Subject: Pneumatic manipulator arm for front-end modules

We are an integrator, and we equip car assembly lines one site at a time. We need a rail-mounted pneumatic manipulator arm with which one operator takes a 20 kg front-end module from a rack and sets it into the car. We expect to order 60 a year.

The car conveyor blocks the ceiling over the cars, so the track can only hang over the aisle, from the roof steel. It must fit a 5 m bay and give 2.5 m of travel. Trucks pass below, so nothing fixed may hang under 3.0 m. Track and arm together may weigh 500 kg. The arm must serve everything from 1.2 to 2.2 m from the track's centre line, with the module's foot anywhere from 100 to 1,100 mm above the floor.

The module is 1.55 m wide and 500 mm high. Its upper cross-member is 1,110 mm long and 100 mm deep. The member's front lip is 32 mm high, and its web stands 40 mm behind the front face. An 11 mm locating hole enters the lip from below, 16 mm behind the front face and 9 mm off centre.

Moving the loaded arm should take no more than 50 N. Operators will also shove the module's foot with up to 100 N. Parked, the arm must stay put against 20 N at the module. If the air fails or a hose bursts, neither arm nor module may drop. A hanging module must not come free, and letting go must take both hands.

The halls are dry and heated. They offer clean, dry air at 0.5 to 0.7 MPa through a G3/8 connection (ISO 228), and no electricity. Expect a module every two minutes, two shifts a day, for ten years.

We understand that you cut, form, machine, weld and paint in house, and have suppliers for castings, mouldings, extrusions, plating, rubber, printed parts and pneumatics.

**Design reasoning**

**Reaching out from the aisle**

The track stays over the aisle while the module goes 2.2 m to the side. A rope balancer hangs its load under its own trolley, so it loses at once. I need a rigid arm that carries an overhung load.

The arm has a parallelogram for height, then a level forearm with a vertical elbow. The links are 1,200 mm long, the head adds 170 mm and the forearm 1,350 mm. From the slew axis that gives 40 + 1,200 cos 39° + 170 + 1,350 = 2,490 mm at the bottom of the lift and 2,670 mm at the top. The elbow folds 135° either way, which brings the tool in to 1,060 mm with the links level. Swinging from 22° up to 39° down gives 1,200 mm of lift.

With the rails' underside 3,250 mm above the floor, the module's foot rises to 1,180 mm. At the bottom the lift would take it 26 mm below the floor, so the module stands there before the arm meets its stop.

**A track that is pulled upwards**

I estimate the tilting moment at the slew axis as 2.2 kN m. Under a single I-beam, with wheels some 100 mm apart, that is 22 kN across the pair. I use two channels, 760 mm over their backs, with the wheels 688 mm apart across and 730 mm along.

With the arm pointing at a corner, the moment puts 2.2 kN on a wheel, and the weight adds 0.6 kN. The opposite wheel is lifted by 1.6 kN. The wheels therefore run inside the channels, where the upper flange holds them down. They are 118 mm across in a 120 mm opening.

The rails are 6063-T6 extrusions. At 60 tracks a year they come to 475 m, which is enough for a die of our own. The wheels are turned from PET bar, because its bearing seats keep their size.

The trolley's bridge and sides are bent S355 plate, welded together and then zinc-plated. The bridge has 80 mm uprights whose ends meet the side channels' webs, so the moment does not have to bend a 6 mm flange.

**Slewing under a bending load that reverses**

As the arm turns, the spindle bends one way and then the other, for ten years. It is C45, 70 mm across at the upper bearing with a 19 mm air bore: 2.2 kN m / 33,500 mm³ = 66 MPa. The shoulder has a 4 mm fillet, and a support ring bridges it so that the bearing still has a square face.

Two opposed taper roller bearings have their backs 202 mm apart, so each takes about 11 kN. Their seats are bored after welding. A circlip under the locknut catches it if it works loose.

**Cancelling the weight**

With the links level, arm and module ask for about 1.25 kN m at the root pivot, an estimate until the first arm is weighed. A counterweight 0.5 m behind the pivot would need 255 kg, half of the whole mass allowance. I use an air cylinder.

It has a 125 mm bore and pulls on two fins of the lower link, with a lever of 192 mm. On the rod side, 11,470 mm² needs 1,250 / (0.01147 × 0.192) = 0.57 MPa. The supply may be only 0.5 MPa, so a 2:1 booster fills a 3-litre reservoir to 0.9 MPa.

A 160 mm cylinder would need only 0.35 MPa and no booster. Its heads are 180 mm square, though, and the body's side plates stand 176 mm apart. The 125 mm cylinder's 140 mm heads pass between the upper link's bars with 3 mm a side.

The anchor is placed so that the lever shrinks with the cosine of the link's angle, as the load's moment does. Their ratio stays between 190 and 195 mm, so one pressure balances the whole lift within 1.2%, or 13 N at the head. A second regulator serves the empty arm at about 0.47 MPa.

**Links that carry a sideways forearm**

With the elbow square, the forearm twists the lower link with about 820 N m. A round tube of 88.9 x 5 mm turns 0.28° over its length, which drops the forearm's tip 6.5 mm. A 60.3 x 5 mm tube would let it drop 23 mm.

The forearm is a 70 x 50 x 3 mm S355 tube, at about 64 MPa under the same moment. The root pivots run in self-aligning bearings, because their trunnions are welded on.

A threaded rod between the links ends the lift both ways on polyurethane rings. The cylinder's air cushions slow the arm first. At the bottom the piston reaches its own end 1 mm after the ring is met, and backs it up.

**Holding the module and letting it go**

Two nylon fingers seat on the cross-member, and a steel hook closes under its lip. The hook's coned pin finds the locating hole. A 40 mm cylinder pulls the hook up with 0.9 × 1,144 mm² = 1,030 N, five times the module's weight. Two steel jaws reach behind the cross-member and in front of its web, against shoves at the foot.

The grip buttons can only grip. To let go, a finger of each hand holds a valve under its side handle. The arm's cylinder then bleeds slowly, and the hook opens only when its pressure is down to 0.49 MPa. A hanging module keeps the pressure near 0.57 MPa, so it stays gripped and merely creeps down. At the lower end of the lift, though, the stop carries the arm and the pressure falls. Under a track at 3,300 mm the hook could open there with the module still 24 mm above the floor, which is why the track hangs 50 mm lower. The lower air cushion, too, can carry the arm while the pressure at the cylinder's port falls. The hook's interlock and the slow bleed therefore have a G1/8 port of their own in the cylinder's front head, with a throttled fitting, which opens into the chamber beside the cushion. The release must be tried there too. The throttle must be wider than the bleed's 1 mm nozzle, or the interlock reads too low while a hanging module creeps down. If this line bursts, only the throttle slows the arm's sinking, because the line bypasses the lock valve. The port needs a hose-burst valve too, which isn't in the model yet.

Lock valves sit directly on the lift and grip cylinders and trap their air. A hose-burst valve guards the lift line.

**Parking**

Slew, elbow and swivel each have a disc, with one floating caliper at elbow and swivel and two at the slew. At 0.9 MPa, with friction taken as 0.4, one slew caliper gives 2 × 0.4 × 1,100 N × 0.108 m = 95 N m. At the far end of a module turned outwards, about 3.6 m from the axis, that is 26 N, but only 18 N when the reservoir is down to 0.62 MPa. The two together hold 53 N there, and 36 N at 0.62 MPa. At the tool, 2.76 m out, they hold 69 N with a full reservoir.

**Air lines through turning joints**

Air enters through the slew spindle and a rotary union. The tool's supply and signals pass the elbow as thin tubes in its hollow spindle, and the swivel through four passages parted by O-rings. A coiled hose on a wire feeds the trolley.

**Building sixty a year**

Apart from the rail, nothing justifies tooling. Plates are laser-cut, tubes sawn and joints turned. Most of the arm's weldments are painted yellow with their seats masked. Cylinders, valves, bearings, handles and buffers are bought.

The trolley runs in from one end of the track, and the column bolts up under it. Links, head and cylinder are built lying down and slid onto the column between the side plates, then dowelled. Reservoir, cabinet, forearm and tool follow. For work on the slew locknut or union the reservoir comes down and the arm stays up. The valve panel has to come off first, because two of the cabinet's bolts behind it hold the reservoir.

**Check against the brief**

- Payload 20 kg: lifting force met by calculation, at 0.57 MPa from a 0.9 MPa reservoir; strength to be tested with a proof load.
- Reach 1.2 to 2.2 m: met, 1.06 to 2.49 m at the worst heights.
- Foot 100 to 1,100 mm: met, from the floor to 1,180 mm.
- Travel 2.5 m in a 5 m bay: met, 2.84 m in 4.39 m.
- Nothing fixed under 3.0 m: met; the coiled hose is lowest, at 3.24 m. The travelling column hangs down to 2.33 m, and the buyer has yet to say where it can park clear of the trucks.
- Mass 500 kg: to be weighed. I budgeted 365 kg; the trolley, links and head push it towards 420 kg.
- Hand force 50 N: to be tested. Imbalance takes 13 N; friction is unknown. With the arm square to the track the wheels press with 2 × 2.2 + 2 × 1.0 = 6.4 kN, and 50 N is 0.8% of that, so their rolling resistance must be worked out first. The air cushions add to the force below 150 and above 1,030 mm.
- 100 N at the foot: to be tested on the grip.
- Fit on the cross-member: drawn to its nominal sizes; the jaws leave 0.3 mm of play, so I need its tolerance from the buyer.
- Parked against 20 N: met by calculation at slew, elbow and swivel with a full reservoir (53 N, 88 / 2.2 = 40 N and 69 / 0.9 = 77 N at the module's far corner), and the slew brake still holds 36 N at 0.62 MPa. Missed at all three with the air off, and along the track always, because the trolley has no brake. It needs one on the rail, which costs a second passage in the slew union. The lift stands on trapped air and gives about 20 mm.
- Air failure, hose burst, two-handed release: provided in the circuit and to be tested, but missed for two bursts. After a burst of the interlock's line only a throttle slows the arm, until its port gets a hose-burst valve. A burst of the load signal's tube drops the cylinder to 0.47 MPa, and the loaded arm sinks: losing that signal with the hook shut must close the lock valve.
- No release while hanging: met at the lower stop, which lies 50 - 24 = 26 mm beyond the point where the module stands on the floor, less any error in the track's height or the floor; in the lower air cushion and elsewhere to be tested.
- Air at 0.5 to 0.7 MPa, G3/8, no electricity: met for pressure (2 × 0.5 = 1.0 MPa for the reservoir's 0.9) and connection, flow to be tested. A full loaded lift takes 2.2 l × 6.7 = 15 l of free air, and the reservoir gives only 3 l × 2.8 = 8 l before it falls to 0.62 MPa and the lock valve shuts, so the booster has to keep up, or the reservoir must grow to 15 / 2.8 = 5.4 l.
- Ten years' duty: to be tested, the welds above all, after a fatigue sum for the spindle's notch and its weld in C45.

Other weak spots stay open. The parking brakes need air and let go without it, so an arm parked with the air off can be pushed about. Springs must set them and air release them, strong enough for the 20 N yet opening at 0.62 MPa, with a hand release for moving the arm without air. The wheels' 2 mm of play lets the arm's end sag by 2 × 2,760 / 688 = 8 mm; eccentric axles would take it up.

The model below still has the air-set brakes and a free trolley. I won't release it until the parked arm holds without air, no burst tube lets it sink and a hanging module stays gripped right down to the floor.

design.py (build123d, millimetres) builds the pieces and their assembly, and ends with product, the parts list, where each made piece names the folder of its shop programs. Its other words: bodies: what moves as one, the first standing still; joins: how the copies of a body hold; joints: a tree, each at 0 in the pose drawn; stops: copies that meet at the end of a range; loops: pins that close a linkage; springs: their two ends; cables: drawn only; order: each copy with the way it comes from, and how far; show: about six seconds of the product at work; stands: false if it is held, hung or bolted down; mounted: what a wall, door or bench holds; carries: the load of its use; yearly: how many are made in a year; spec: the ratings, loads, sizes and flows of such a product; drives: what moves each axis; tools: tool points with their payload. Part 1 of 5:

FILE: design.py
"""Rail-mounted pneumatic balancing manipulator, 20 kg: track, trolley, slewing body, parallelogram, forearm, swivel and gripper."""

import math
from contextlib import contextmanager
from functools import cache

from build123d import *


SLEW, LIFT, ELBOW, TOOL_YAW = 194, 18, -36, 27
LIFT_TOP, LIFT_BOTTOM, ELBOW_SWING = 22, -39, 135

# Holes
CLEAR = {4: 4.5, 5: 5.5, 6: 6.6, 8: 9, 10: 11, 12: 13.5, 16: 17.5, 20: 22}
G18, G14, G38, G12 = 9.73, 13.16, 16.66, 20.96  # ISO 228 pipe threads
PITCH = {4: 0.7, 5: 0.8, 6: 1, 8: 1.25, 10: 1.5, 12: 1.75, 16: 2, 20: 2.5, 22: 1.5, 24: 2, 25: 1.5, G18: 0.907, G14: 1.337, G38: 1.337, G12: 1.814}
BEAD, WELD_PLAY, TUBE_PLAY, CUP_PRESS, LEAD_IN = 7, 0.2, 1.2, 0.04, 0.5

# Track
RAIL_Z, GAUGE = 2150, 760  # the underside. In the hall it hangs 3250 above the floor, so that a module stands there before the arm meets its lower stop; z = 0 is the foot of the carried module
RAIL_L, RAIL_MID = 3960, 220
RAIL_H, RAIL_W, RAIL_WEB, RAIL_FLANGE = 140, 60, 8, 10
RAIL_ROOT = 6  # radius between web and flanges
RAIL_LINE, RAIL_LINE_W, RAIL_LINE_DEEP = 11, 4, 1.5
SIGHT_X, SIGHT_D = 890, 32
HANGER_PITCH, HANGER_W, HANGER_H, HANGER_T, HANGER_R, GUSSET_T, GUSSET_W = 1690, 132, 157, 8, 12, 5, (26, 45)
HANGER_TOP, HANGER_BOLT, HANGER_BOLT_OUT, HANGER_SLOT, HANGER_SCREW_Z = 70, 30, 45, 18, 80  # the slots set the gauge
BEAM_Z, BEAM_W, BEAM_H, BEAM_WALL, BEAM_Y = 2325, 150, 50, 3, (-750, 480)
CRUSH_D, PLUG_DEEP, PLUG_T = 20, 10, 2  # sleeves and end plugs of the tubes
BRACE_X, BRACE_W, STAY_Y, STAY_L = -1195, 80, 405, 600
RUNWAY_X, RUNWAY_OVER, RUNWAY_H, RUNWAY_W, RUNWAY_WALL = (-2190, 2200), 20, 140, 60, 5
STOP_X, STOP_Y, STOP_L, STOP_W = 1936, 35, 40, 30
BUFFER_D, BUFFER_L = 48, 72
COIL_Y, COIL_Z, COIL_D, COIL_HOSE, COIL_TURNS, COIL_TAIL = 760, 2200, 110, 10, 24, 25  # behind the far rail, and over the raised arm's conduit
TOW_X, INLET_X, TOW_T, TOW_W, TOW_UNDER, COUPLING_L = -240, 1977, 8, 36, 10, 30
BRACKET_Y, BRACKET_H = 400, 50  # the arms that carry the coil's wire
WIRE_X, WIRE_Z, WIRE_D, WIRE_GRIP = -1545, COIL_Z + 47, 4, (14, 18)  # the wire on which the coil slides

# Trolley
SIDE_Y, SIDE_Z, SIDE_H, SIDE_W, SIDE_L, SIDE_T, SIDE_R, SIDE_TONGUE = 314, 2178, 110, 55, 840, 6, 8, 75
WHEEL_X, WHEEL_D, WHEEL_W, WHEEL_GAP = 365, 118, 30, 15
WHEEL_PRESS = 0.1  # the wheels are turned from PET-P bar, whose bearing seats keep their size
PAD_W, PAD_H, PAD_T = 96, 72, 8
ROLLER_X, ROLLER_D, ROLLER_W, ROLLER_DROP, ROLLER_GAP = 470, 64, 18, 14, 0.5
BRIDGE_W, BRIDGE_L, BRIDGE_H, BRIDGE_T, BRIDGE_R = 330, 560, 80, 8, 15
BRIDGE_HOLE, BRIDGE_HOSE = 60, (-40, -215)
BRIDGE_SLOT, BRIDGE_SLOT_Y = (230, 80), 154  # a lightening slot outside each pair of ribs
RIB_Y, RIB_H, RIB_T = (46, 96), 55, 6  # a rib on each side of the flange's bolts
WHEEL_Z = RAIL_Z + RAIL_FLANGE + WHEEL_D / 2
ROLLER_Y = GAUGE / 2 - RAIL_W - ROLLER_GAP - ROLLER_D / 2
BRIDGE_Z = SIDE_Z + SIDE_T

# Bearings: bore, outside, width; taper rollers also the cup's width
B6005, B6205, B20205 = (25, 47, 12), (25, 52, 15), (25, 52, 15)  # the 20205 aligns itself on the welded trunnions
SNAP_D, SNAP_T, SNAP_PROUD = 57.9, 1.1, 3.5  # the snap ring of a 6205 NR, on which it stops
B32914, B32012, B32009, B32008, B32006 = (70, 100, 20, 16), (60, 95, 23, 17.5), (45, 75, 20, 15.5), (40, 68, 19, 14.5), (30, 55, 17, 13)
GUK60, GUK45, GUK30 = (60, 80, 16.7, 2), (45, 62, 12.3, 1.5), (30, 44, 10.7, 1.5)  # locknuts with a nylon ring: thread, outside, height, pitch
SEAT_D = B6205[1] - 0.01  # K7, for every pivot bearing
LIP_D, LIP_T = 45, 2  # the shoulder of the side plates' two upper seats
SHIM_RING_D, SHIM_RING_OUTER, SHIM_RING_T = 25, 35, 1  # DIN 988; thinner or thicker ones take up the weldments' widths

# Slew
FLANGE_D, FLANGE_T, FLANGE_PCD, FLANGE_HOLE = 240, 20, 200, 18
SPINDLE_SPIGOT, SPINDLE_NECK, SPINDLE_LAND, SPINDLE_STEP, SPINDLE_END = 80, 90, 85, 1860, 1745
SPINDLE_BEVEL = 8  # takes the flush seam on top of the flange; a 12 mm MAG fillet runs under it
SPINDLE_FILLET, SUPPORT_T = 4, 6  # the bending reverses as the arm slews; a support ring bridges the fillet behind the upper cone
CIRCLIP_Z, CIRCLIP_T, CIRCLIP_GROOVE, CIRCLIP_SLOT = 1750, 2, 57, 2.15  # DIN 471, 60 x 2: catches the locknut
SLEW_UPPER, SLEW_LOWER = 1972, 1770  # backs of the two cones
HOUSING_Z, HOUSING_SPIGOT, HOUSING_BORE, HOUSING_RELIEF = (1765, 1990), 15, 88, 92
NIPPLE_Z, SLEW_SEAL_T = 1900, 9
COLUMN_D, COLUMN_WALL = 114.3, 3.6
TOP_Z, TOP_T, TOP_D = 1972, 12, 156
TANK_Z, TANK_LID, TANK_SPIGOT, TANK_DISH = (1305, 1650), 8, 5, 28
TANK_HOSE_Z, TANK_BOSS_D, TANK_BOSS_L, TANK_BOSS_OUT = 1624, 26, 16, 66
UNION_PORT_Z, SKIRT_HOLE, HOSE_SLEEVE = SPINDLE_END - 40, 24, 22
WINDOW_Z, WINDOW_D, WINDOW_ANGLE = 1742, 40, -40  # for looking at the locknut and the union
BLOCK_Z, BLOCK_T, BLOCK_BACK, BLOCK_SCREWS, BLOCK_BOLT_Y = (1925, 1810, 1590, 1415), 20, -105, (-72, -27), 60
BLOCK_POCKET, BLOCK_COLLAR, BLOCK_POCKET_R = 96, 15, 10  # a lightening pocket between the cabinet's bolts leaves a collar on the column
DOWEL_D, DOWEL_L, DOWEL_X, BLOCK_LEAD = 12, 30, sum(BLOCK_SCREWS) / 2, (4, 1)  # dowels in the two upper blocks carry the arm's moment
PLATE_Y, PLATE_T, PLATE_Z, PLATE_FRONT, PLATE_WAIST, PLATE_STEP, PLATE_CORNER = 88, 15, (1388, 1970), 82, 18, 1666, 34

# Brakes
DISC_T, DISC_BOLT, PAD_INSET = 6, 6, 14
SLEW_DISC, ELBOW_DISC, SWIVEL_DISC = 244, 228, 184
SLEW_RING, SLEW_RING_T, SLEW_BOLTS = 134, 12, 58
ELBOW_RING, ELBOW_RING_T, ELBOW_BOLTS, ELBOW_BOLT, SWIVEL_BOLTS = 115, 6, 47, 8, 42
STOP_R, STOP_LUG_W, STOP_LUG_T, STOP_PAD_T, STOP_PAD_H = (68, 102), 24, 8, 14, 17  # a lug on the elbow's disc strikes two polyurethane pads
STOP_BLOCK_END, STOP_BLOCK_T = 102, 16
CALIPER_W, CALIPER_TOP, CALIPER_BOTTOM, CALIPER_BACK, CALIPER_REACH, CALIPER_JAW = 54, 16.5, -17.5, 47, -28, -16
CALIPER_SLOT, CALIPER_THROAT, CALIPER_BOLT = (-9.5, 4.5), 24, (37, 17)
SHOULDER_D, SHOULDER_L, SHOULDER_PLAY, FLOAT_ENDS = 10, 40, 0.1, (-18.5, 21.5)  # ISO 7379: each caliper floats on two of them
LINING_D, LINING_PLAY, LINING_H, LINING_STUD, BRAKE_GAP = 28, 0.1, 6, 7.5, 0.5  # the caliper's bore takes the moving lining's drag
COMPACT_E, COMPACT_TG, COMPACT_BASE, COMPACT_ROD, COMPACT_WH, COMPACT_PORT = 54.5, 38, 45, 12, 7, 8.2  # mounting face of ISO 21287, 40 bore
BRAKE_STROKE, GRIP_STROKE, GRIP_SINK = 5, 40, 5
CARRIER_W, CARRIER_T, CARRIER_WINDOW = 76, 12, 56
SLEW_DISC_Z = TOP_Z + TOP_T - FLOAT_ENDS[0]

# Cabinet
CABINET_W, CABINET_H, CABINET_D, CABINET_T, CABINET_Z = 300, 588, 175, 2, 1574
COVER_D, COVER_LAP, COVER_SCREW_Y, COVER_SCREW_Z = 56, 28, 192, 162
PANEL_W, PANEL_H, PANEL_T, STANDOFF_L, STANDOFF_AT = 270, 540, 3, 20, (124, 258)
EAR_L, EAR_W, EAR_T, EAR_HOLE, PANEL_NUT_HOLE = 14, 20, 3, 8, 6.4  # each valve is screwed on from the front by two ears
CABINET_BOLTS = [(x, z - CABINET_Z) for z in (BLOCK_Z[1], BLOCK_Z[3]) for x in (-BLOCK_BOLT_Y, BLOCK_BOLT_Y)]
INLET_WAY, TANK_WAY, LIFT_WAY, CONDUIT_WAY = (0, UNION_PORT_Z - CABINET_Z), (0, TANK_HOSE_Z - CABINET_Z), (-72, 200), (76, -236)
PILOT_WAY, BRAKE_WAY, GROMMET_HOLE, GLAND_HOLE, CLINCH_HOLE, CONDUIT_D = (-72, 174), (-60, 45), 20, 25.5, 8.7, 19
HOSE_WAYS = (INLET_WAY, TANK_WAY, LIFT_WAY, PILOT_WAY)

# Parallelogram
ROOT_X, ROOT_Z, LINK_L, LINK_PITCH, ANCHOR_RISE = 40, 1430, 1200, 120, 192
PIN_D, PIN_COLLAR, PIN_PLAY, PIN_SHORT, CAP_D, CAP_T = 25, 32, 0.02, 0.3, 30, 6  # pins end short, so that the caps clamp the inner rings
TUBE_D, TUBE_WALL, TUBE_OVER, TUBE_WAYS, TUBE_WAY_D = 88.9, 5, 34, (150, 1035), 32  # it takes the forearm's moment in torsion
TUBE_WAY_Z, TUBE_WAY_LEAN = (TUBE_D - TUBE_WALL) / 2, 35  # the conduit crosses the wall this far from square
FORK_X, FORK_T, FORK_H, FORK_HOLE, HUB_D, TRUNNION_SPIGOT = 70, 20, 104, 40, 40, 24
BAR_Y, BAR_T, BAR_H, BAR_EYE, BAR_NECK, TIE_X, TIE_D, TIE_WALL = 73, 12, 70, 78, 90, 930, 30, 3
FIN_Y, FIN_T, FIN_X, FIN_LOW, FIN_KNEE, FIN_EYE = 16.5, 6, (625, 995), 72, 830, 56
EYE_AT = (710, 165)
KEEPER_W, KEEPER_T, KEEPER_HOLE, KEEPER_SCREW = 60, 2, 47, 23
BOSS_X, BOSS_D, LIMIT_Y, LUG_AT, LUG_W, LUG_TIP, LIMIT_ROD = 123, 24, 60, (293, -92), 56, 30, (30, 260)
LIMIT_D, LIMIT_FLATS, LIMIT_BACK, LIMIT_JOURNAL, LIMIT_PLAY = 26, 20, 11, 18, 0.3  # the swivel on the limit rod
LIMIT_BUFFER = (24, 11.8, 8)  # outside, bore, thickness
CLIP_AT, CLIP_SCREW = (0, 1774), 15  # grips the lift hose inside the near side plate

# Lift cylinder, ISO 15552, 125 bore x 200
RAM_E, RAM_TG, RAM_L, RAM_CAP, RAM_STROKE, RAM_ROD, RAM_WH, RAM_COLLAR, RAM_NOSE = 140, 110, 360, 50, 200, 32, 65, 60, 46
RAM_BACK, YOKE_T, YOKE_EAR, RAM_THREAD = 96, 12, (52, 70), 54
RAM_EYE, RAM_EYE_OUT = (25, 31, 60, 94, 24, 42), 17  # ISO 12240-4: bore, width, head, length, thread, its depth; set so that the piston's end of stroke backs the lower limit
CUSHION_D, CUSHION_L, NEEDLE_X, NEEDLE_D, NEEDLE_SINK = 40, 30, 28, 10, 2  # an air cushion at each end, set by a needle beside the port
CHAMBER_X, CHAMBER_DEEP = -32, 22  # the interlock's own port, which passes the front cushion
LIMIT_EYE = (12, 16, 32, 50, 12, 22)

# Head and elbow
HEAD_L, HEAD_Z, HEAD_BACK, CHEEK_T, CHEEK_LUG, BARREL_D, BARREL_BORE = 170, (-59, 91), -45, 15, 62, 96, 67
ELBOW_LOWER, ELBOW_UPPER, ELBOW_DISC_Z = -47, 89, -72  # backs of the two cones
ELBOW_BOSS, ELBOW_BORE, ELBOW_WAY_D, ELBOW_FOOT, ELBOW_HEAD = 56, 25, 22, -181, 103
DOME_D, DOME_H, DOME_BORE, DOME_TOP, DOME_SPIGOT, DOME_PORT_Z, DOME_SCREW = 92, 44, 70, 9, 5, 22, 42

# Forearm and swivel
FORE_L, FORE_DROP, FORE_H, FORE_W, FORE_WALL, FORE_END, FORE_WAY, FORE_WAY_D = 1350, -135, 70, 50, 3, 1292, 1218, 20
NOSE_X, NOSE_W, NOSE_T, NOSE_DEEP, NOSE_SCREW = (1250, 1404), 104, 5, (58, 28), 35
PACKER_L, PACKER_H = 40, 38  # between the forearm and the nose's flanges
SWIVEL_TOP, SWIVEL_STEP, SWIVEL_FOOT, SWIVEL_D = FORE_H / 2, -56, -128, (84, 100)
SWIVEL_UPPER, SHAFT_TOP, SHAFT_NECK, SHAFT_SHOULDER, SHAFT_PLAY = -16, -3, 64, 52, 0.08
SEAL_Z, SEAL_PITCH, SEAL_CORD, SEAL_ROOT, SEAL_GROOVE, AIR_ROOT, AIR_GROOVE = -102, 15, 2.5, 35.8, 3.3, 37, 4
RELIEF_DEEP, RELIEF_FLAT, RELIEF_ANGLE = 0.8, 4.6, 20  # the ports open into ramped reliefs, so that the O-rings pass no sharp edge
PASSAGES, PASSAGE_R, PASSAGE_CROSS, PORT_ANGLES, SHAFT_BOLTS = 4, 10, 4, (-131, -105, -80, -55), 25
SWIVEL_DISC_Z = SWIVEL_FOOT - DISC_T / 2
SHAFT_END = SWIVEL_DISC_Z - FLOAT_ENDS[1]

# Tool column
JOINT_T, JOINT_W, JOINT_FOOT, PITCH_Z, JACK_Z, JACK_PLATE_H = 8, 60, -295, -274, -238, 40
JOINT_SHIM = (56, 30, 1)  # slid in beside each tube once it is in its fork; thinner ones suit a wide tube
JOINT_GAP = JOINT_W + 2 * JOINT_SHIM[2]
POST_TOP, POST_WALL, LEVEL_Z, LEVEL_T, LEVEL_L, LEVEL_JACK = -222, 8, -308, 10, 192, 79
APRON_W, APRON_H, APRON_CORNER, ROLL_Z, ROLL_BAR_H, ROLL_BAR_WALL = 114, 62, 26, -351, 30, 5
SOCKET_FOOT, SOCKET_WALL, PLUG_WELD_Z, PLUG_WELD_D = -452, 4, (-383, -423), 9
MAST_D, MAST_WALL, MAST_TOP, MAST_BEND_Z, MAST_R, MAST_ANGLE, MAST_TAIL = 51, 3, ROLL_Z - ROLL_BAR_H / 2, -556, 100, 25, 99
MAST_FLANGE, MAST_FLANGE_T, FRAME_FLANGE_T, MAST_BOLT = (120, 76), 8, 15, 46
COLLAR_Z, COLLAR_L, COLLAR_H, COLLAR_T, COLLAR_SCREW, CLAMP_GAP = -488, 128, 36, 42, 43, 0.5
COLLAR_RECESS = (64, 16, 6)
SHIELD_W, SHIELD_H, SHIELD_T, SHIELD_LIP, SHIELD_Z, SHIELD_SCREW = 195, 182, 3, 45, -500, 26
BOX_AT, BOX_W, BOX_H, BOX_BASE, BOX_LID, BOX_WALL, BOX_SCREW = (240, -215), 200, 254, 74, 24, 3, 14
BOX_GLANDS, BOX_GLAND_OUT, BOX_PLATE, BOX_PLATE_T, BOX_ROW = (-46, 0, 50), 36, (176, 100), 3, 20
ARM_D, ARM_R, ARM_X, ARM_Z, ARM_TOP = 16, 32, -22, -403, -150

# Gripper
FRAME_X, FRAME_W, FRAME_WALL, FRAME_FOOT = -20, 50, 3, -988
STEM_W, STEM_H, STEM_WALL, STEM_ANGLE, STEM_RUN, STEM_PAD, STEM_END = 40, 30, 4, 41, 265, (70, 70), (92, 60)
GAUGE_W, GAUGE_H, GAUGE_T, GAUGE_HOLE, GAUGE_X, GAUGE_ALONG, GAUGE_SCREW = 282, 104, 3, 63, 89, 118, (12, 25)
HANDLE_Z, HANDLE_D, HANDLE_WALL, HANDLE_L, GRIP_D, GRIP_L = -1073, 25, 2, 580, 32, 112
CLAMP_W, CLAMP_H, CLAMP_T, CLAMP_SCREW, CLAMP_X = 26, 52, 17.5, 19, (30, 110)
BUTTON_X, BUTTON_Z, BUTTON_BLOCK, BUTTON_SCREW, BUTTON_PLATE_T = 154, 36, (54, 44, 40), 19, 6
RIGGER_Z, RIGGER_X, RIGGER_D, RIGGER_WALL, RIGGER_R, RIGGER_DROP = -885, 378, 22, 2, 50, 105
HOLDER, HOLDER_TOP, HOLDER_SCREW, SENSOR, SENSOR_AT, SENSOR_SCREW = (42, 44, 48), -952, 12, (66, 42, 36), (322, -1022), 22
HOLDER_STUD_Z, HOLDER_SET_Z, HOLDER_SET_L, STUD_HOLE = -20, -10, 10, 8.5  # the side handle's stud enters a hole in the outrigger, and a set screw takes up the play
PLUNGER_L, PLUNGER_D, PLUNGER_CAP, SIDE_STUD = 26, 12, (22, 11, 4), 14  # the cap: across, long, its crown
PART_X, PART_TAB, PART_PRESS, PART_SET, PART_SLOT = 60, 24, 3, 3, 6  # a seated carrier presses the part sensor by PART_PRESS; its slots set it PART_SET either way
PART_PIN_Y, PART_PIN, PART_PIN_TIP, PART_PIN_SHANK, PART_HOLE = 52, (10, 4), (2, 12), 6, (11, 14)  # the hook's pin, across and high; its cone finds the hole from 4.5 aside
HOOK_SENSOR, HOOK_SENSOR_AT, HOOK_SENSOR_SCREW = (34, 20, 11), 27, 10  # feels the piston's magnet in the last 2 mm before the hook is home
GUARD_X, GUARD_W, GUARD_TOP, GUARD_H, GUARD_T, GUARD_RISE, GUARD_LIP, GUARD_SCREW, SADDLE = 295, 92, 32, 114, 3, 28, 22, 18, (50, 30, 20)
HOOK_X, FOOT_W, FOOT_T, GUIDE_X, GUIDE_D, GUIDE_L, BUSH_D = -34, 124, 12, 48, 12, 148, 14
HOOK_W, HOOK_T, HOOK_FRONT, HOOK_TONGUE, HOOK_SHOULDER, HOOK_TOE, HOOK_OUT = 118, 6, 14, 40, (41, 57), 48, 5
HOOK_OPEN = GRIP_STROKE - HOOK_OUT
BACK_T, BACK_BEAM, BACK_STAY = 12, (-1058, -1088), (52, 78, 168, -930)
FINGER_X, FINGER_W, FINGER_Z, FINGER_FRONT, FINGER_SCREWS = 132, 46, (-1090, -1165, -1195), 22, (-1105, -1135)
LOCATOR_X, LOCATOR_Z, LOCATOR_T, LOCATOR_PIN = (58, 163), (-1090, -1126), 6, 14
MODULE_X, MODULE_FACE, MODULE_LIP, MODULE_WEB, MODULE_BACK = -25, 36, -1197, 76, 136
JAW_T, JAW_PLAY, JAW_SCREWS, JAW_ARM, JAW_LIP, JAW_REST = 12, 0.3, (-1095, -1137), 16, (12, 18), (-1222, -1244)  # take a push on the module's foot
JAW_X, MODULE_DROP = FINGER_X + (FINGER_W + JAW_T) / 2, 20  # the module comes in this much lower, under the jaws' lips

# Frames in which the pieces are placed
UP, DOWN, FRONT, RIGHT, LEFT = Rot(0, 0, 0), Rot(180, 0, 0), Rot(90, 0, 0), Rot(0, 90, 0), Rot(0, -90, 0)
REAR, ACROSS = Rot(0, 0, 180) * FRONT, Location(Plane.YZ)
LOW, HIGH = (Align.CENTER, Align.CENTER, Align.MIN), (Align.CENTER, Align.CENTER, Align.MAX)


def sin(degrees):
    return math.sin(math.radians(degrees))


def cos(degrees):
    return math.cos(math.radians(degrees))


def span(point, rise, lift, start=(0, 0)):
    """Length and slope, in the lower link's frame, from start to a point whose origin lies rise above the root."""
    x, z = point[0] + rise * sin(lift) - start[0], point[1] + rise * cos(lift) - start[1]
    return math.hypot(x, z), math.degrees(math.atan2(z, x))


RAM_SPAN, RAM_SLOPE = span(EYE_AT, -ANCHOR_RISE, LIFT)
RAM_OUT = RAM_SPAN - RAM_BACK - RAM_L - RAM_WH - RAM_EYE_OUT - RAM_EYE[3]
LIMIT_SPAN, LIMIT_SLOPE = span(LUG_AT, LINK_PITCH, LIFT, (BOSS_X, 0))
LIMIT_NEAR, LIMIT_FAR = (span(LUG_AT, LINK_PITCH, a, (BOSS_X, 0))[0] for a in (LIFT_BOTTOM, LIFT_TOP))
CHEEK_Y = BARREL_D / 2
BAR_SEAT = BAR_Y + BAR_T + SNAP_PROUD - B6205[2]
MAST_END = Pos(0, MAST_R, MAST_BEND_Z) * Rot(MAST_ANGLE, 0, 0) * Pos(0, -MAST_R, -MAST_TAIL)
FRAME_TOP = (MAST_END * Pos(0, 0, -MAST_FLANGE_T - FRAME_FLANGE_T)).position
FRAME_Y = FRAME_TOP.Y
FRAME_BACK = FRAME_Y + FRAME_W / 2
STEM_Y = FRAME_Y - FRAME_W / 2 - JOINT_T
STEM_L = STEM_RUN / sin(STEM_ANGLE)
STEM_Z = HANDLE_Z + STEM_L * cos(STEM_ANGLE)
HANDLE_Y = STEM_Y - STEM_RUN - JOINT_T - CLAMP_T - CLAMP_GAP
RIGGER_Y = FRAME_BACK + RIGGER_D / 2
BACK_TOP = RIGGER_Z - RIGGER_D / 2
GRIP_Y = FRAME_BACK - COMPACT_E / 2 - 1
HOOK_TOP = FRAME_FOOT - FOOT_T - COMPACT_BASE - GRIP_STROKE - COMPACT_WH - HOOK_OUT
PART_Z = FINGER_Z[1] + PLUNGER_L - PART_PRESS + SENSOR[0] / 2

# Bought valves, drawn as blocks with their ports, simplified. Name: (as sold, width, height, depth, knob, ports, grams, place on their plate)
CABINET_VALVES = {
    "Shut-off valve": ("lockable 3/2 shut-off valve G3/8, vents its outlet", 40, 70, 40, 26, 2, 190, (36, 205)),
    "Filter regulator": ("filter-regulator G1/2, 40 micron, 0.05 to 1 MPa, with gauge", 54, 150, 56, 40, 2, 520, (98, 150)),
    "Pressure booster": ("air pressure booster 2:1, G1/4, 1 MPa", 70, 120, 66, 32, 2, 900, (95, -20)),
    "Check valve": ("check valve G3/8", 28, 70, 28, 0, 2, 90, (38, 90)),
    "Manifold": ("air manifold G3/8, 8 ways", 28, 170, 28, 0, 8, 270, (15, -75)),
    "Dump valve": ("lockable 2/2 dump valve G1/4, with silencer", 40, 60, 34, 26, 1, 120, (113, -150)),
    "Relay valve": ("precision relay valve G1/2, 1:1, with silencer", 66, 96, 64, 30, 4, 680, (-96, 72)),
    "Shuttle valve": ("shuttle valve G1/8", 26, 60, 26, 0, 3, 50, (-38, 95)),
    "Load valve": ("3/2 valve G1/8, air pilot, spring return", 26, 76, 32, 0, 3, 90, (-33, 205)),
    "Load regulator": ("precision regulator G1/4, 0 to 0.8 MPa, loaded balance", 50, 84, 50, 34, 2, 320, (-100, -54)),
    "Empty regulator": ("precision regulator G1/4, 0 to 0.8 MPa, empty balance", 50, 84, 50, 34, 2, 320, (-100, -174)),
    "Brake valve": ("5/2 brake valve G1/8, air pilot, spring return", 26, 110, 32, 0, 6, 150, (-38, -170)),
    "Sequence valve": ("3/2 sequence valve G1/8, vents its outlet under 0.62 MPa", 26, 60, 32, 0, 2, 90, (-38, -15)),
    "Creep valve": ("2/2 valve G1/8 with a 1 mm nozzle, air pilot, shuts under 0.62 MPa", 26, 76, 32, 0, 4, 100, (-108, 195)),
}
BOX_VALVES = {
    "Two-hand valve": ("two-hand control block, 4 mm", 26, 90, 26, 0, 3, 100, (-75, BOX_ROW)),
    "Tool manifold": ("air manifold G1/8, 6 ways", 22, 100, 22, 0, 6, 90, (-47, BOX_ROW)),
    "Brake shuttle": ("shuttle valve, 4 mm", 22, 60, 22, 0, 3, 40, (-20, BOX_ROW)),
    "Unload valve": ("3/2 valve, 4 mm, normally open, air pilot, spring return", 22, 80, 26, 0, 4, 70, (17, BOX_ROW)),
    "Grip valve": ("5/2 bistable valve G1/8, air pilots", 28, 100, 26, 0, 5, 130, (46, BOX_ROW)),
    "Release timer": ("pneumatic timer 0 to 5 s with threshold interlock", 30, 100, 26, 12, 5, 120, (79, BOX_ROW)),
}
SHIELD_VALVES = {"Wing valve": ("two-pressure valve on a sub-base, 4 mm", 30, 76, 30, 0, 4, 80, (-70, 0))}
VALVES = CABINET_VALVES | BOX_VALVES | SHIELD_VALVES
PORT_D, PORT_H, GRIP_LOCK_H = 13, 8, 26
LOCK_VALVE_H, LOCK_PORT, FUSE_L = 40, (26, 19), 44  # its side port: reach and height


def valve_screws(valves):
    """In the ears of the cabinet's valves, and in the backs of the others."""
    return [(x, y + s * (v[2] / 2 + EAR_HOLE if name in CABINET_VALVES else v[2] / 3)) for name, v in valves.items() for x, y in [v[7]] for s in (-1, 1)]


def valve_ports(name):
    _, w, h, d, knob, count, *_ = VALVES[name]
    return [(w / 2 - PORT_D / 2 - 1 if knob else 0, (h - 2 * PORT_H) * (k / max(count - 1, 1) - 0.5), d) for k in range(count)]


# Features that many pieces share

def four(x, y):
    return [(i * x, j * y) for i in (-1, 1) for j in (-1, 1)]


def circle_of(r, count, start=45):
    return [(r * cos(start + 360 * k / count), r * sin(start + 360 * k / count)) for k in range(count)]


def mirrored(half):
    """A whole outline from its +x half."""
    return [*half, *[(-p[0], *p[1:]) for p in reversed(half) if p[0]]]


def outline(*corners):
    """A polygon in the open sketch; a corner (x, y, r) is rounded."""
    with BuildSketch(mode=Mode.PRIVATE) as shape:
        turn = sum(a[0] * b[1] - a[1] * b[0] for a, b in zip(corners, corners[1:] + corners[:1]))
        Polygon(*[c[:2] for c in (corners if turn > 0 else corners[::-1])], align=None)
        for x, y, r in (c for c in corners if len(c) > 2):
            fillet(shape.vertices().sort_by_distance((x, y, 0))[0], r)
    add(shape.sketch)


def holes(d, *spots):
    with Locations(*spots):
        Circle(d / 2, mode=Mode.SUBTRACT)


def drill(d, depth, *mouths, point=False):
    """Holes that go in along -z of each mouth; a blind one ends in the drill's point."""
    with Locations(*mouths):
        Cylinder(d / 2, depth, align=HIGH, mode=Mode.SUBTRACT)
        if point:
            with Locations((0, 0, -depth)):
                Cone(0, d / 2, 0.3 * d, align=HIGH, mode=Mode.SUBTRACT)


def tap_drill(d):
    return round(d - PITCH[d], 1)


def tap(d, depth, *mouths):
    """Blind tapped holes, drilled three pitches deeper than the thread."""
    drill(tap_drill(d), depth + 3 * PITCH[d], *mouths, point=True)
    drill(d, depth, *mouths)


def sink(d, *mouths):
    """Countersinks for ISO 10642."""
    with Locations(*mouths):
        Cone(d / 2, 1.12 * d, 0.62 * d, align=HIGH, mode=Mode.SUBTRACT)


def seats(d, t, *spots, floor=0):
    """Bearing seats in a plate, through or down to a floor, with a lead-in at each mouth."""
    foot = [(0, floor), (d / 2, floor)] if floor else [(0, 0), (d / 2 + LEAD_IN, 0), (d / 2, LEAD_IN)]
    with BuildPart(mode=Mode.PRIVATE) as room:
        with BuildSketch(Plane.XZ):
            Polygon(*foot, (d / 2, t - LEAD_IN), (d / 2 + LEAD_IN, t), (0, t), align=None)
        revolve(axis=Axis.Z)
    with Locations(*spots):
        add(room.part, mode=Mode.SUBTRACT)


def lathe(start, outside, inside=(), edge=0.5):
    """Revolves steps about z. Each (d, z) runs at that diameter up to z; outer corners get a lead-in chamfer."""
    def stairs(steps):
        levels = [start, *[z for _, z in steps]]
        return [Vector(d / 2, z) for k, (d, _) in enumerate(steps) for z in levels[k:k + 2]]
    ring, points = stairs(outside) + stairs(inside or [(0, outside[-1][1])])[::-1], []
    for a, b, c in zip(ring[-1:] + ring, ring, ring[1:] + ring[:1]):
        broken = edge and b.X and (b - a).cross(c - b).Z > 0 and min((b - a).length, (c - b).length) > 2.4 * edge
        points += [b + (a - b).normalized() * edge, b + (c - b).normalized() * edge] if broken else [b]
    with BuildSketch(Plane.XZ, mode=Mode.PRIVATE) as half:
        Polygon(*[(p.X, p.Y) for p in points], align=None)
    revolve(half.sketch, Axis.Z)


def tube(d, wall, start, end):
    lathe(start, [(d, end)], [(d - 2 * wall, end)], edge=0)


def box_tube(w, h, wall, start, end):
    with BuildSketch(Plane.XY.offset(start), mode=Mode.PRIVATE) as section:
        RectangleRounded(w, h, 1.5 * wall)
        RectangleRounded(w - 2 * wall, h - 2 * wall, 0.5 * wall, mode=Mode.SUBTRACT)
    extrude(section.sketch, end - start)


def fold(turn, out, t, r, ends, *edge):
    """A flange bent up from the base, its outer face out from the origin toward +y turned by turn. ends: of the bend; edge: its free corners (along, height)."""
    with BuildPart(mode=Mode.PRIVATE) as lip:
        with BuildSketch(Plane.YZ.offset(ends[0])):
            with Locations((out - t - r, t + r)):
                Circle(t + r)
                Circle(r, mode=Mode.SUBTRACT)
                Rectangle(t + r, t + r, align=(Align.MIN, Align.MAX), mode=Mode.INTERSECT)
        extrude(amount=ends[1] - ends[0])
        with BuildSketch(Plane.XZ.offset(-out)):
            outline((ends[0], t + r), *edge, (ends[1], t + r))
        extrude(amount=t)
    add(Rot(0, 0, turn) * lip.part)


def pan(w, h, depth, t):
    """A tray with four walls, the corners left open."""
    x, y = w / 2 - 2 * t, h / 2 - 2 * t
    Box(2 * x, 2 * y, t, align=LOW)
    for turn, out, half in ((0, h / 2, x), (180, h / 2, x), (90, w / 2, y), (270, w / 2, y)):
        fold(turn, out, t, t, (-half + t, half - t), (-half + t, depth), (half - t, depth))


def hexagon(flats, start, end):
    with BuildSketch(Plane.XY.offset(start), mode=Mode.PRIVATE) as section:
        RegularPolygon(flats / 2, 6, major_radius=False)
    extrude(section.sketch, end - start)


# Track

def rail_section():
    inner = RAIL_H / 2 - RAIL_FLANGE
    near, far = RAIL_LINE - RAIL_LINE_W / 2, RAIL_LINE + RAIL_LINE_W / 2
    half = [(0, near), (RAIL_LINE_DEEP, near), (RAIL_LINE_DEEP, far), (0, far), (0, RAIL_H / 2), (RAIL_W, RAIL_H / 2), (RAIL_W, inner), (RAIL_WEB, inner, RAIL_ROOT)]
    return [*half, *[(x, -y, *r) for x, y, *r in reversed(half)]]


def make_rail():
    with BuildPart() as rail:
        with BuildSketch():
            outline(*rail_section())
        extrude(amount=RAIL_L / 2, both=True)
        drill(CLEAR[10], RAIL_WEB, *[Pos(0, HANGER_SCREW_Z - RAIL_H / 2, k * HANGER_PITCH + s * HANGER_BOLT) * LEFT for k in (-1, 0, 1) for s in (-1, 1)])
        drill(SIGHT_D, RAIL_WEB, *[Pos(0, 0, s * SIGHT_X) * LEFT for s in (-1, 1)])
        drill(CLEAR[10], RAIL_H, *[Pos(STOP_Y, -RAIL_H / 2, s * STOP_X) * FRONT for s in (-1, 1)])
    return rail.part


def make_hanger():
    t, x = HANGER_T, HANGER_W / 2
    with BuildPart() as hanger:
        with BuildSketch():
            Rectangle(HANGER_W, HANGER_H - t - HANGER_R, align=(Align.CENTER, Align.MIN))
            holes(CLEAR[10], *[(s * HANGER_BOLT, RAIL_Z + HANGER_SCREW_Z - BEAM_Z + HANGER_H) for s in (-1, 1)])
        extrude(amount=t)
        fold(0, HANGER_H, t, HANGER_R, (-x, x), (-x, HANGER_TOP, 5), (x, HANGER_TOP, 5))
        with BuildSketch(Plane.XZ.offset(-HANGER_H)):
            with Locations(*[(s * HANGER_BOLT, HANGER_BOLT_OUT) for s in (-1, 1)]):
                SlotOverall(HANGER_SLOT, CLEAR[12], rotation=90)
        extrude(amount=t, mode=Mode.SUBTRACT)
    return hanger.part


def make_hanger_gusset():
    t, top = HANGER_T, HANGER_H - HANGER_T
    with BuildPart() as gusset:
        with BuildSketch():
            outline((t, 0), (GUSSET_W[0], 0, 4), (GUSSET_W[1], top), (t + HANGER_R, top), (t, top - HANGER_R))
        extrude(amount=GUSSET_T)
    return gusset.part


def make_cross_beam():
    with BuildPart() as beam:
        box_tube(BEAM_W, BEAM_H, BEAM_WALL, *BEAM_Y)
        for x, z in four(HANGER_BOLT, GAUGE / 2 + HANGER_BOLT_OUT):
            drill(CLEAR[12], BEAM_WALL, Pos(x, -BEAM_H / 2, z) * FRONT)
            drill(CRUSH_D + 0.5, BEAM_WALL, Pos(x, BEAM_H / 2, z) * REAR)
    return beam.part


def make_brace():
    with BuildPart() as brace:
        box_tube(BRACE_W, BEAM_H, BEAM_WALL, *BEAM_Y)
        drill(CLEAR[20], BEAM_H, Pos(0, -BEAM_H / 2, STAY_Y) * FRONT)
    return brace.part


def make_runway_beam():
    with BuildPart() as beam:
        with BuildSketch(Plane.XY.offset(RUNWAY_X[0])):
            Rectangle(RUNWAY_H, RUNWAY_W, align=(Align.CENTER, Align.MIN))
            with Locations((0, RUNWAY_WALL)):
                Rectangle(RUNWAY_H - 2 * RUNWAY_WALL, RUNWAY_W, align=(Align.CENTER, Align.MIN), mode=Mode.SUBTRACT)
        extrude(amount=RUNWAY_X[1] - RUNWAY_X[0])
    return beam.part


def make_end_stop():
    half = RAIL_H / 2 - RAIL_FLANGE - 0.1
    with BuildPart() as stop:
        Box(STOP_L, STOP_W, 2 * half)
        tap(10, 20, Pos(0, 0, half), Pos(0, 0, -half) * DOWN)
        tap(10, 22, Pos(STOP_L / 2, 0, 0) * RIGHT)
    return stop.part


def coil_bracket(foot):
    """In the open sketch: an arm from under a cross beam. The origin is on the coil's axis."""
    root, top, r = BRACKET_Y - COIL_Y, BEAM_Z - COIL_Z, TOW_W / 2
    outline((root, top), (root, top - BRACKET_H, 8), (-r, top - BRACKET_H, 15), (-r, foot, 8), (r, foot, 8), (r, top, 25))
    holes(WIRE_D + 1, (0, WIRE_Z - COIL_Z))


def make_inlet_bracket():
    """Welded under the last cross beam; holds the fixed end of the coiled hose and of its wire."""
    with BuildPart() as bracket:
        with BuildSketch():
            coil_bracket(-TOW_W / 2)
            holes(G38, (0, 0))
        extrude(amount=TOW_T)
    return bracket.part


def make_wire_bracket():
    with BuildPart() as bracket:
        with BuildSketch():
            coil_bracket(WIRE_Z - COIL_Z - 12)
        extrude(amount=TOW_T)
    return bracket.part


# Trolley

def make_trolley_side():
    t, r, x, tip = SIDE_T, SIDE_R, SIDE_L / 2, SIDE_L / 2 + SIDE_TONGUE
    root = t + r + 1
    with BuildPart() as side:
        with BuildSketch():
            Rectangle(SIDE_L, SIDE_H - 2 * (t + r))
            holes(CLEAR[16], *[(s * WHEEL_X, WHEEL_Z - SIDE_Z - SIDE_H / 2) for s in (-1, 1)])
        extrude(amount=t)
        fold(0, SIDE_H / 2, t, r, (-x, x), (-x, SIDE_W), (x, SIDE_W))
        fold(180, SIDE_H / 2, t, r, (-x, x), (-x, root), (-tip, root, 8), (-tip, SIDE_W, 8), (tip, SIDE_W, 8), (tip, root, 8), (x, root))
        drill(CLEAR[10], t, *[Pos(s * ROLLER_X, -SIDE_H / 2, SIDE_Y - ROLLER_Y) * FRONT for s in (-1, 1)])
    return side.part


def make_wheel_pad():
    with BuildPart() as pad:
        with BuildSketch():
            RectangleRounded(PAD_W, PAD_H, 6)
            holes(CLEAR[16], (0, WHEEL_Z - SIDE_Z - SIDE_H / 2))
        extrude(amount=PAD_T)
    return pad.part


def make_tow_arm():
    """Passes under the far rail. The origin is on the coil's axis."""
    near, top, r = SIDE_Y - SIDE_W + 4 - COIL_Y, SIDE_Z - COIL_Z, TOW_W / 2
    knee, under = GAUGE / 2 + TOW_UNDER - COIL_Y, RAIL_Z - TOW_UNDER - COIL_Z
    with BuildPart() as arm:
        with BuildSketch():
            outline((near, top), (near, under - TOW_W, 30), (knee, under - TOW_W, 60), (r, -r + 3, 8), (r, r + 3, 8), (knee, under, 30), (near + TOW_W, under, 8), (near + TOW_W, top))
            holes(G38, (0, 0))
        extrude(amount=TOW_T)
    return arm.part


def make_bridge():
    """Its floor laps the sides' lower flanges and its four ears meet their webs, joined by 5 mm MAG fillets."""
    t, r, y, web = BRIDGE_T, BRIDGE_R, BRIDGE_L / 2, SIDE_Y - SIDE_T
    root = t + r + t / 2 + 1
    with BuildPart() as bridge:
        with BuildSketch():
            Rectangle(BRIDGE_W - 2 * (t + r), BRIDGE_L)
            holes(BRIDGE_HOLE, (0, 0))
            holes(GROMMET_HOLE, BRIDGE_HOSE)
            holes(FLANGE_HOLE, *circle_of(FLANGE_PCD / 2, 4))
            with Locations((0, -BRIDGE_SLOT_Y), (0, BRIDGE_SLOT_Y)):
                SlotOverall(*BRIDGE_SLOT, mode=Mode.SUBTRACT)
        extrude(amount=t)
        for turn in (90, 270):
            fold(turn, BRIDGE_W / 2, t, r, (-y, y), (-y, root, t / 2), (-web, root), (-web, BRIDGE_H), (web, BRIDGE_H), (web, root), (y, root, t / 2))
    return bridge.part


def make_bridge_rib():
    """Welded across the bridge; leads the slew's moment into both its flanges."""
    x = BRIDGE_W / 2 - BRIDGE_T
    with BuildPart() as rib:
        with BuildSketch():
            outline(*mirrored([(x - BRIDGE_R, 0), (x, BRIDGE_R), (x, RIB_H)]))
        extrude(amount=RIB_T)
    return rib.part


def make_wheel():
    seat, width = B6005[1] - WHEEL_PRESS, B6005[2]
    with BuildPart() as wheel:
        lathe(0, [(WHEEL_D, WHEEL_W)], [(seat, width), (B6005[1] - 5, WHEEL_W - width), (seat, WHEEL_W)], edge=1)
    return wheel.part


def make_wheel_axle():
    end = WHEEL_GAP + WHEEL_W - PIN_SHORT
    with BuildPart() as axle:
        lathe(-SIDE_T - PAD_T - 22, [(16, 0), (CAP_D, WHEEL_GAP), (PIN_D, end)])
        tap(6, 14, Pos(0, 0, end))
    return axle.part


# Slew

def make_slew_flange():
    """Overhead flange: 4 holes of 18 on a circle of 200."""
    with BuildPart() as flange:
        with BuildSketch():
            Circle(FLANGE_D / 2)
            holes(SPINDLE_SPIGOT + WELD_PLAY, (0, 0))
            holes(FLANGE_HOLE, *circle_of(FLANGE_PCD / 2, 4))
        extrude(amount=FLANGE_T)
    return flange.part


def make_slew_spindle():
    """Its bore carries the air; z = 0 is its lower end."""
    top, ring, shoulder, step = (z - SPINDLE_END for z in (BRIDGE_Z, SLEW_DISC_Z + DISC_T / 2 + SLEW_RING_T, SLEW_UPPER + SUPPORT_T, SPINDLE_STEP))
    with BuildPart() as spindle:
        lathe(0, [(B32012[0], step), (B32914[0], shoulder), (SPINDLE_LAND, ring), (SPINDLE_NECK, top - FLANGE_T), (SPINDLE_SPIGOT, top)])
        for z in (step, shoulder):
            fillet(spindle.edges().filter_by(GeomType.CIRCLE).filter_by_position(Axis.Z, z, z).sort_by(SortBy.RADIUS)[0], SPINDLE_FILLET)
        with BuildSketch(Plane.XZ):
            with Locations((CIRCLIP_GROOVE / 2, CIRCLIP_Z - SPINDLE_END)):
                Rectangle(5, CIRCLIP_SLOT, align=(Align.MIN, Align.MIN))
            outline((SPINDLE_SPIGOT / 2 - SPINDLE_BEVEL, top), (SPINDLE_SPIGOT / 2, top - SPINDLE_BEVEL), (SPINDLE_SPIGOT / 2, top))
        revolve(axis=Axis.Z, mode=Mode.SUBTRACT)
        drill(tap_drill(G12), top, Pos(0, 0, top))
        drill(G12, 16, Pos(0, 0, top), DOWN)
    return spindle.part


def make_support_ring():
    r, outer = B32914[0] / 2 + 0.05, SPINDLE_LAND / 2
    with BuildPart() as support:
        with BuildSketch(Plane.XZ):
            outline((r, 0), (outer, 0), (outer, SUPPORT_T), (r + SPINDLE_FILLET, SUPPORT_T), (r, SUPPORT_T - SPINDLE_FILLET))
        revolve(axis=Axis.Z)
    return support.part


def ring(outer, inner, t, bolts, hole=CLEAR[DISC_BOLT]):
    with BuildPart() as plate:
        with BuildSketch():
            Circle(outer / 2)
            holes(inner + WELD_PLAY, (0, 0))
            holes(hole, *circle_of(bolts, 4))
        extrude(amount=t)
    return plate.part


def make_slew_ring():
    return ring(SLEW_RING, SPINDLE_LAND, SLEW_RING_T, SLEW_BOLTS, DISC_BOLT)


def make_slew_disc():
    return ring(SLEW_DISC, SPINDLE_LAND + 2 * BEAD, DISC_T, SLEW_BOLTS)


def make_slew_housing(allowance=0):
    """z = 0 is its lower end. allowance: left a side in the seats, which are bored after welding."""
    foot, top = HOUSING_Z[0], HOUSING_Z[1] - HOUSING_Z[0]
    (lower, upper), floor = (size[1] - CUP_PRESS - 2 * allowance for size in (B32012, B32914)), SLEW_UPPER - B32914[2] - foot
    with BuildPart() as housing:
        lathe(0, [(COLUMN_D - 2 * COLUMN_WALL - TUBE_PLAY, HOUSING_SPIGOT), (COLUMN_D, top)],
              [(lower, SLEW_LOWER + B32012[2] - foot), (HOUSING_BORE, floor - 4), (HOUSING_RELIEF, floor), (upper, top)], edge=1)
        drill(6, COLUMN_D / 2, Pos(COLUMN_D / 2, 0, NIPPLE_Z - foot) * RIGHT)
    return housing.part


def make_top_plate():
    pad = SLEW_DISC / 2 - PAD_INSET
    with BuildPart() as plate:
        with BuildSketch():
            Circle(TOP_D / 2)
            RectangleRounded(2 * (pad + CALIPER_BACK + 4), CALIPER_W + 6, 8)
            holes(COLUMN_D + WELD_PLAY, (0, 0))
            holes(8, *four(pad + CALIPER_BOLT[0], CALIPER_BOLT[1]))
        extrude(amount=TOP_T)
    return plate.part


def make_column_block(allowance=0):
    """Carries the side plates and the cabinet. allowance: on the two faces that are milled after welding."""
    y, (lead, drop) = PLATE_Y + allowance, BLOCK_LEAD
    with BuildSketch() as pocket:
        Rectangle(-BLOCK_BACK, BLOCK_POCKET, align=(Align.MAX, Align.CENTER))
        holes(COLUMN_D + 2 * BLOCK_COLLAR, (0, 0))
        fillet(pocket.vertices().group_by(Axis.X)[-1], BLOCK_POCKET_R)
    with BuildPart() as block:
        with BuildSketch():
            outline((BLOCK_BACK, -y), (-lead, -y), (0, drop - y), (0, y - drop), (-lead, y), (BLOCK_BACK, y))
            holes(COLUMN_D, (0, 0))
            add(pocket.sketch, mode=Mode.SUBTRACT)
        extrude(amount=BLOCK_T)
        if not allowance:
            sides = ((PLATE_Y, REAR), (-PLATE_Y, FRONT))
            tap(10, 19, *[Pos(x, side, BLOCK_T / 2) * way for x in BLOCK_SCREWS for side, way in sides])
            drill(DOWEL_D, DOWEL_L - PLATE_T + 2, *[Pos(DOWEL_X, side, BLOCK_T / 2) * way for side, way in sides], point=True)
            tap(8, 15, *[Pos(BLOCK_BACK, s * BLOCK_BOLT_Y, BLOCK_T / 2) * LEFT for s in (-1, 1)])
    return block.part


def make_tank_tube():
    with BuildPart() as shell:
        tube(COLUMN_D, COLUMN_WALL, 0, TANK_Z[1] - TANK_Z[0])
        drill(TANK_BOSS_D, COLUMN_D / 2, Pos(-COLUMN_D / 2, 0, TANK_HOSE_Z - TANK_Z[0]) * LEFT)
    return shell.part


def make_tank_boss():
    """The reservoir's port, G3/8."""
    with BuildPart() as boss:
        lathe(-TANK_BOSS_L, [(TANK_BOSS_D - WELD_PLAY, 0)], edge=0)
        drill(G38, TANK_BOSS_L, UP)
    return boss.part


def make_tank_lid():
    spigot = COLUMN_D - 2 * COLUMN_WALL - TUBE_PLAY
    with BuildPart() as lid:
        lathe(-TANK_SPIGOT, [(spigot, 0), (COLUMN_D, TANK_LID), (spigot, TANK_LID + TANK_SPIGOT)])
    return lid.part


def make_tank_bottom():
    spigot = COLUMN_D / 2 - COLUMN_WALL - TUBE_PLAY / 2
    with BuildPart() as bottom:
        with BuildSketch(Plane.XZ):
            outline((G14 / 2, -TANK_DISH), (COLUMN_D / 2, -TANK_DISH, 18), (COLUMN_D / 2, 0), (spigot, 0), (spigot, TANK_SPIGOT), (spigot - 5, TANK_SPIGOT),
                    (spigot - 5, -6), (15, 12 - TANK_DISH), (G14 / 2, 12 - TANK_DISH))
        revolve(axis=Axis.Z)
    return bottom.part


def make_skirt():
    """Covers the locknut and the rotary union."""
    foot = TANK_Z[1] + TANK_LID
    with BuildPart() as skirt:
        tube(COLUMN_D, COLUMN_WALL, 0, HOUSING_Z[0] + HOUSING_SPIGOT - foot)
        drill(SKIRT_HOLE, COLUMN_D / 2, Pos(-COLUMN_D / 2, 0, UNION_PORT_Z - foot) * LEFT)
        drill(WINDOW_D, COLUMN_D / 2, Rot(0, 0, WINDOW_ANGLE) * Pos(COLUMN_D / 2, 0, WINDOW_Z - foot) * RIGHT)
    return skirt.part


def side_plate(hand):
    """The origin is the lower link's pivot on the inner face; hand turns x round for the near plate."""
    back, waist, front = BLOCK_BACK + 1 - ROOT_X, PLATE_WAIST - ROOT_X, PLATE_FRONT - ROOT_X
    low, top, step, c = PLATE_Z[0] - ROOT_Z, PLATE_Z[1] - ROOT_Z, PLATE_STEP - ROOT_Z, PLATE_CORNER
    corners = [(back, low, 6), (front, low, 6), (front, step - 4, 20), (waist, step + 8, 10), (waist, top - c, 20), (waist - c, top, 20), (back + c, top, 20), (back, top - c, 20)]
    upper = (0, LINK_PITCH), (0, ANCHOR_RISE)
    with BuildPart() as plate:
        with BuildSketch():
            outline(*[(hand * x, z, r) for x, z, r in corners])
            holes(4, *four(KEEPER_SCREW, KEEPER_SCREW))
            holes(CLEAR[10], *[(hand * (x - ROOT_X), z - ROOT_Z) for x in BLOCK_SCREWS for z in BLOCK_Z])
            holes(DOWEL_D, *[(hand * (DOWEL_X - ROOT_X), z - ROOT_Z) for z in BLOCK_Z[:2]])
            holes(LIP_D, *upper)
            if hand < 0:
                holes(5, (ROOT_X - CLIP_AT[0], CLIP_AT[1] + CLIP_SCREW - ROOT_Z))
        extrude(amount=PLATE_T)
        seats(SEAT_D, PLATE_T, (0, 0))
        seats(SEAT_D, PLATE_T, *upper, floor=LIP_T)
    return plate.part


def make_side_plate():
    return side_plate(-1)


def make_far_plate():
    return side_plate(1)


def make_bearing_keeper():
    with BuildPart() as keeper:
        with BuildSketch():
            RectangleRounded(KEEPER_W, KEEPER_W, 6)
            holes(KEEPER_HOLE, (0, 0))
            holes(CLEAR[4], *four(KEEPER_SCREW, KEEPER_SCREW))
        extrude(amount=KEEPER_T)
    return keeper.part

def make_caliper():
    """Drawn in its section: x points away from the joint's axis, y = 0 is the disc's middle, the cylinder stands on +y."""
    low, high = CALIPER_SLOT
    with BuildPart() as caliper:
        with BuildSketch():
            outline((CALIPER_REACH, high), (CALIPER_THROAT, high, 6.5), (CALIPER_THROAT, low, 6.5), (CALIPER_JAW, low), (CALIPER_JAW, CALIPER_BOTTOM, 3),
                    (CALIPER_BACK, CALIPER_BOTTOM, 2), (CALIPER_BACK, CALIPER_TOP, 2), (CALIPER_REACH, CALIPER_TOP, 2))
        extrude(amount=CALIPER_W / 2, both=True)
        drill(LINING_D, CALIPER_TOP, Pos(0, CALIPER_TOP, 0) * REAR)
        drill(8, low - CALIPER_BOTTOM, Pos(0, CALIPER_BOTTOM, 0) * FRONT)
        drill(5, CALIPER_TOP, *[Pos(x, CALIPER_TOP, z) * REAR for x, z in four(COMPACT_TG / 2, COMPACT_TG / 2)])
        drill(SHOULDER_D + SHOULDER_PLAY, CALIPER_TOP - CALIPER_BOTTOM, *[Pos(CALIPER_BOLT[0], CALIPER_TOP, s * CALIPER_BOLT[1]) * REAR for s in (-1, 1)])
    return caliper.part


def make_cabinet():
    with BuildPart() as cabinet:
        pan(CABINET_W, CABINET_H, CABINET_D, CABINET_T)
        drill(CLEAR[8], CABINET_T, *[Pos(x, y) * DOWN for x, y in CABINET_BOLTS])
        drill(CLINCH_HOLE, CABINET_T, *[Pos(x, y) * DOWN for x, y in four(*STANDOFF_AT)])
        drill(GROMMET_HOLE, CABINET_T, *[Pos(x, y) * DOWN for x, y in HOSE_WAYS])
        drill(GLAND_HOLE, CABINET_T, Pos(*CONDUIT_WAY) * DOWN)
        drill(GROMMET_HOLE, CABINET_T, Pos(BRAKE_WAY[0], CABINET_H / 2, BRAKE_WAY[1]) * REAR)
        drill(CLINCH_HOLE, CABINET_W, *[Pos(CABINET_W / 2, s * COVER_SCREW_Y, COVER_SCREW_Z) * RIGHT for s in (-1, 1)])
    return cabinet.part


def make_cabinet_cover():
    w = CABINET_W + 2 * CABINET_T + 0.4
    with BuildPart() as cover:
        pan(w, CABINET_H + 2 * CABINET_T + 1, COVER_D, CABINET_T)
        drill(CLEAR[6], w, *[Pos(w / 2, s * COVER_SCREW_Y, CABINET_D + COVER_D - COVER_LAP - COVER_SCREW_Z) * RIGHT for s in (-1, 1)])
    return cover.part


def make_valve_panel():
    with BuildPart() as panel:
        with BuildSketch():
            RectangleRounded(PANEL_W, PANEL_H, 8)
            holes(CLEAR[6], *four(*STANDOFF_AT))
            holes(PANEL_NUT_HOLE, *valve_screws(CABINET_VALVES))
            holes(GROMMET_HOLE, *HOSE_WAYS)
            holes(GLAND_HOLE + 16, CONDUIT_WAY)
        extrude(amount=PANEL_T)
    return panel.part


# Parallelogram

def make_link_tube():
    """Along z; x is the link's up."""
    with BuildPart() as link:
        tube(TUBE_D, TUBE_WALL, FORK_X + FORK_T, LINK_L + TUBE_OVER)
        drill(HUB_D, TUBE_D, Pos(0, TUBE_D / 2, LINK_L) * REAR)
        drill(TUBE_WAY_D, TUBE_D / 2, Pos(-TUBE_D / 2, 0, TUBE_WAYS[0]) * LEFT, Pos(TUBE_D / 2, 0, TUBE_WAYS[1]) * RIGHT)
        drill(BOSS_D, TUBE_D, Pos(0, -TUBE_D / 2, BOSS_X) * FRONT)
    return link.part


def make_fork_plate():
    with BuildPart() as plate:
        with BuildSketch():
            Rectangle(2 * BAR_Y, FORK_H)
            holes(FORK_HOLE, (0, 0))
        extrude(amount=FORK_T)
    return plate.part


def ear(eye, length, height, t):
    with BuildPart() as lug:
        with BuildSketch():
            Circle(eye / 2)
            outline((0, -eye / 2), (length, -height / 2), (length, height / 2), (0, eye / 2))
            holes(TRUNNION_SPIGOT + WELD_PLAY, (0, 0))
        extrude(amount=t)
    return lug.part
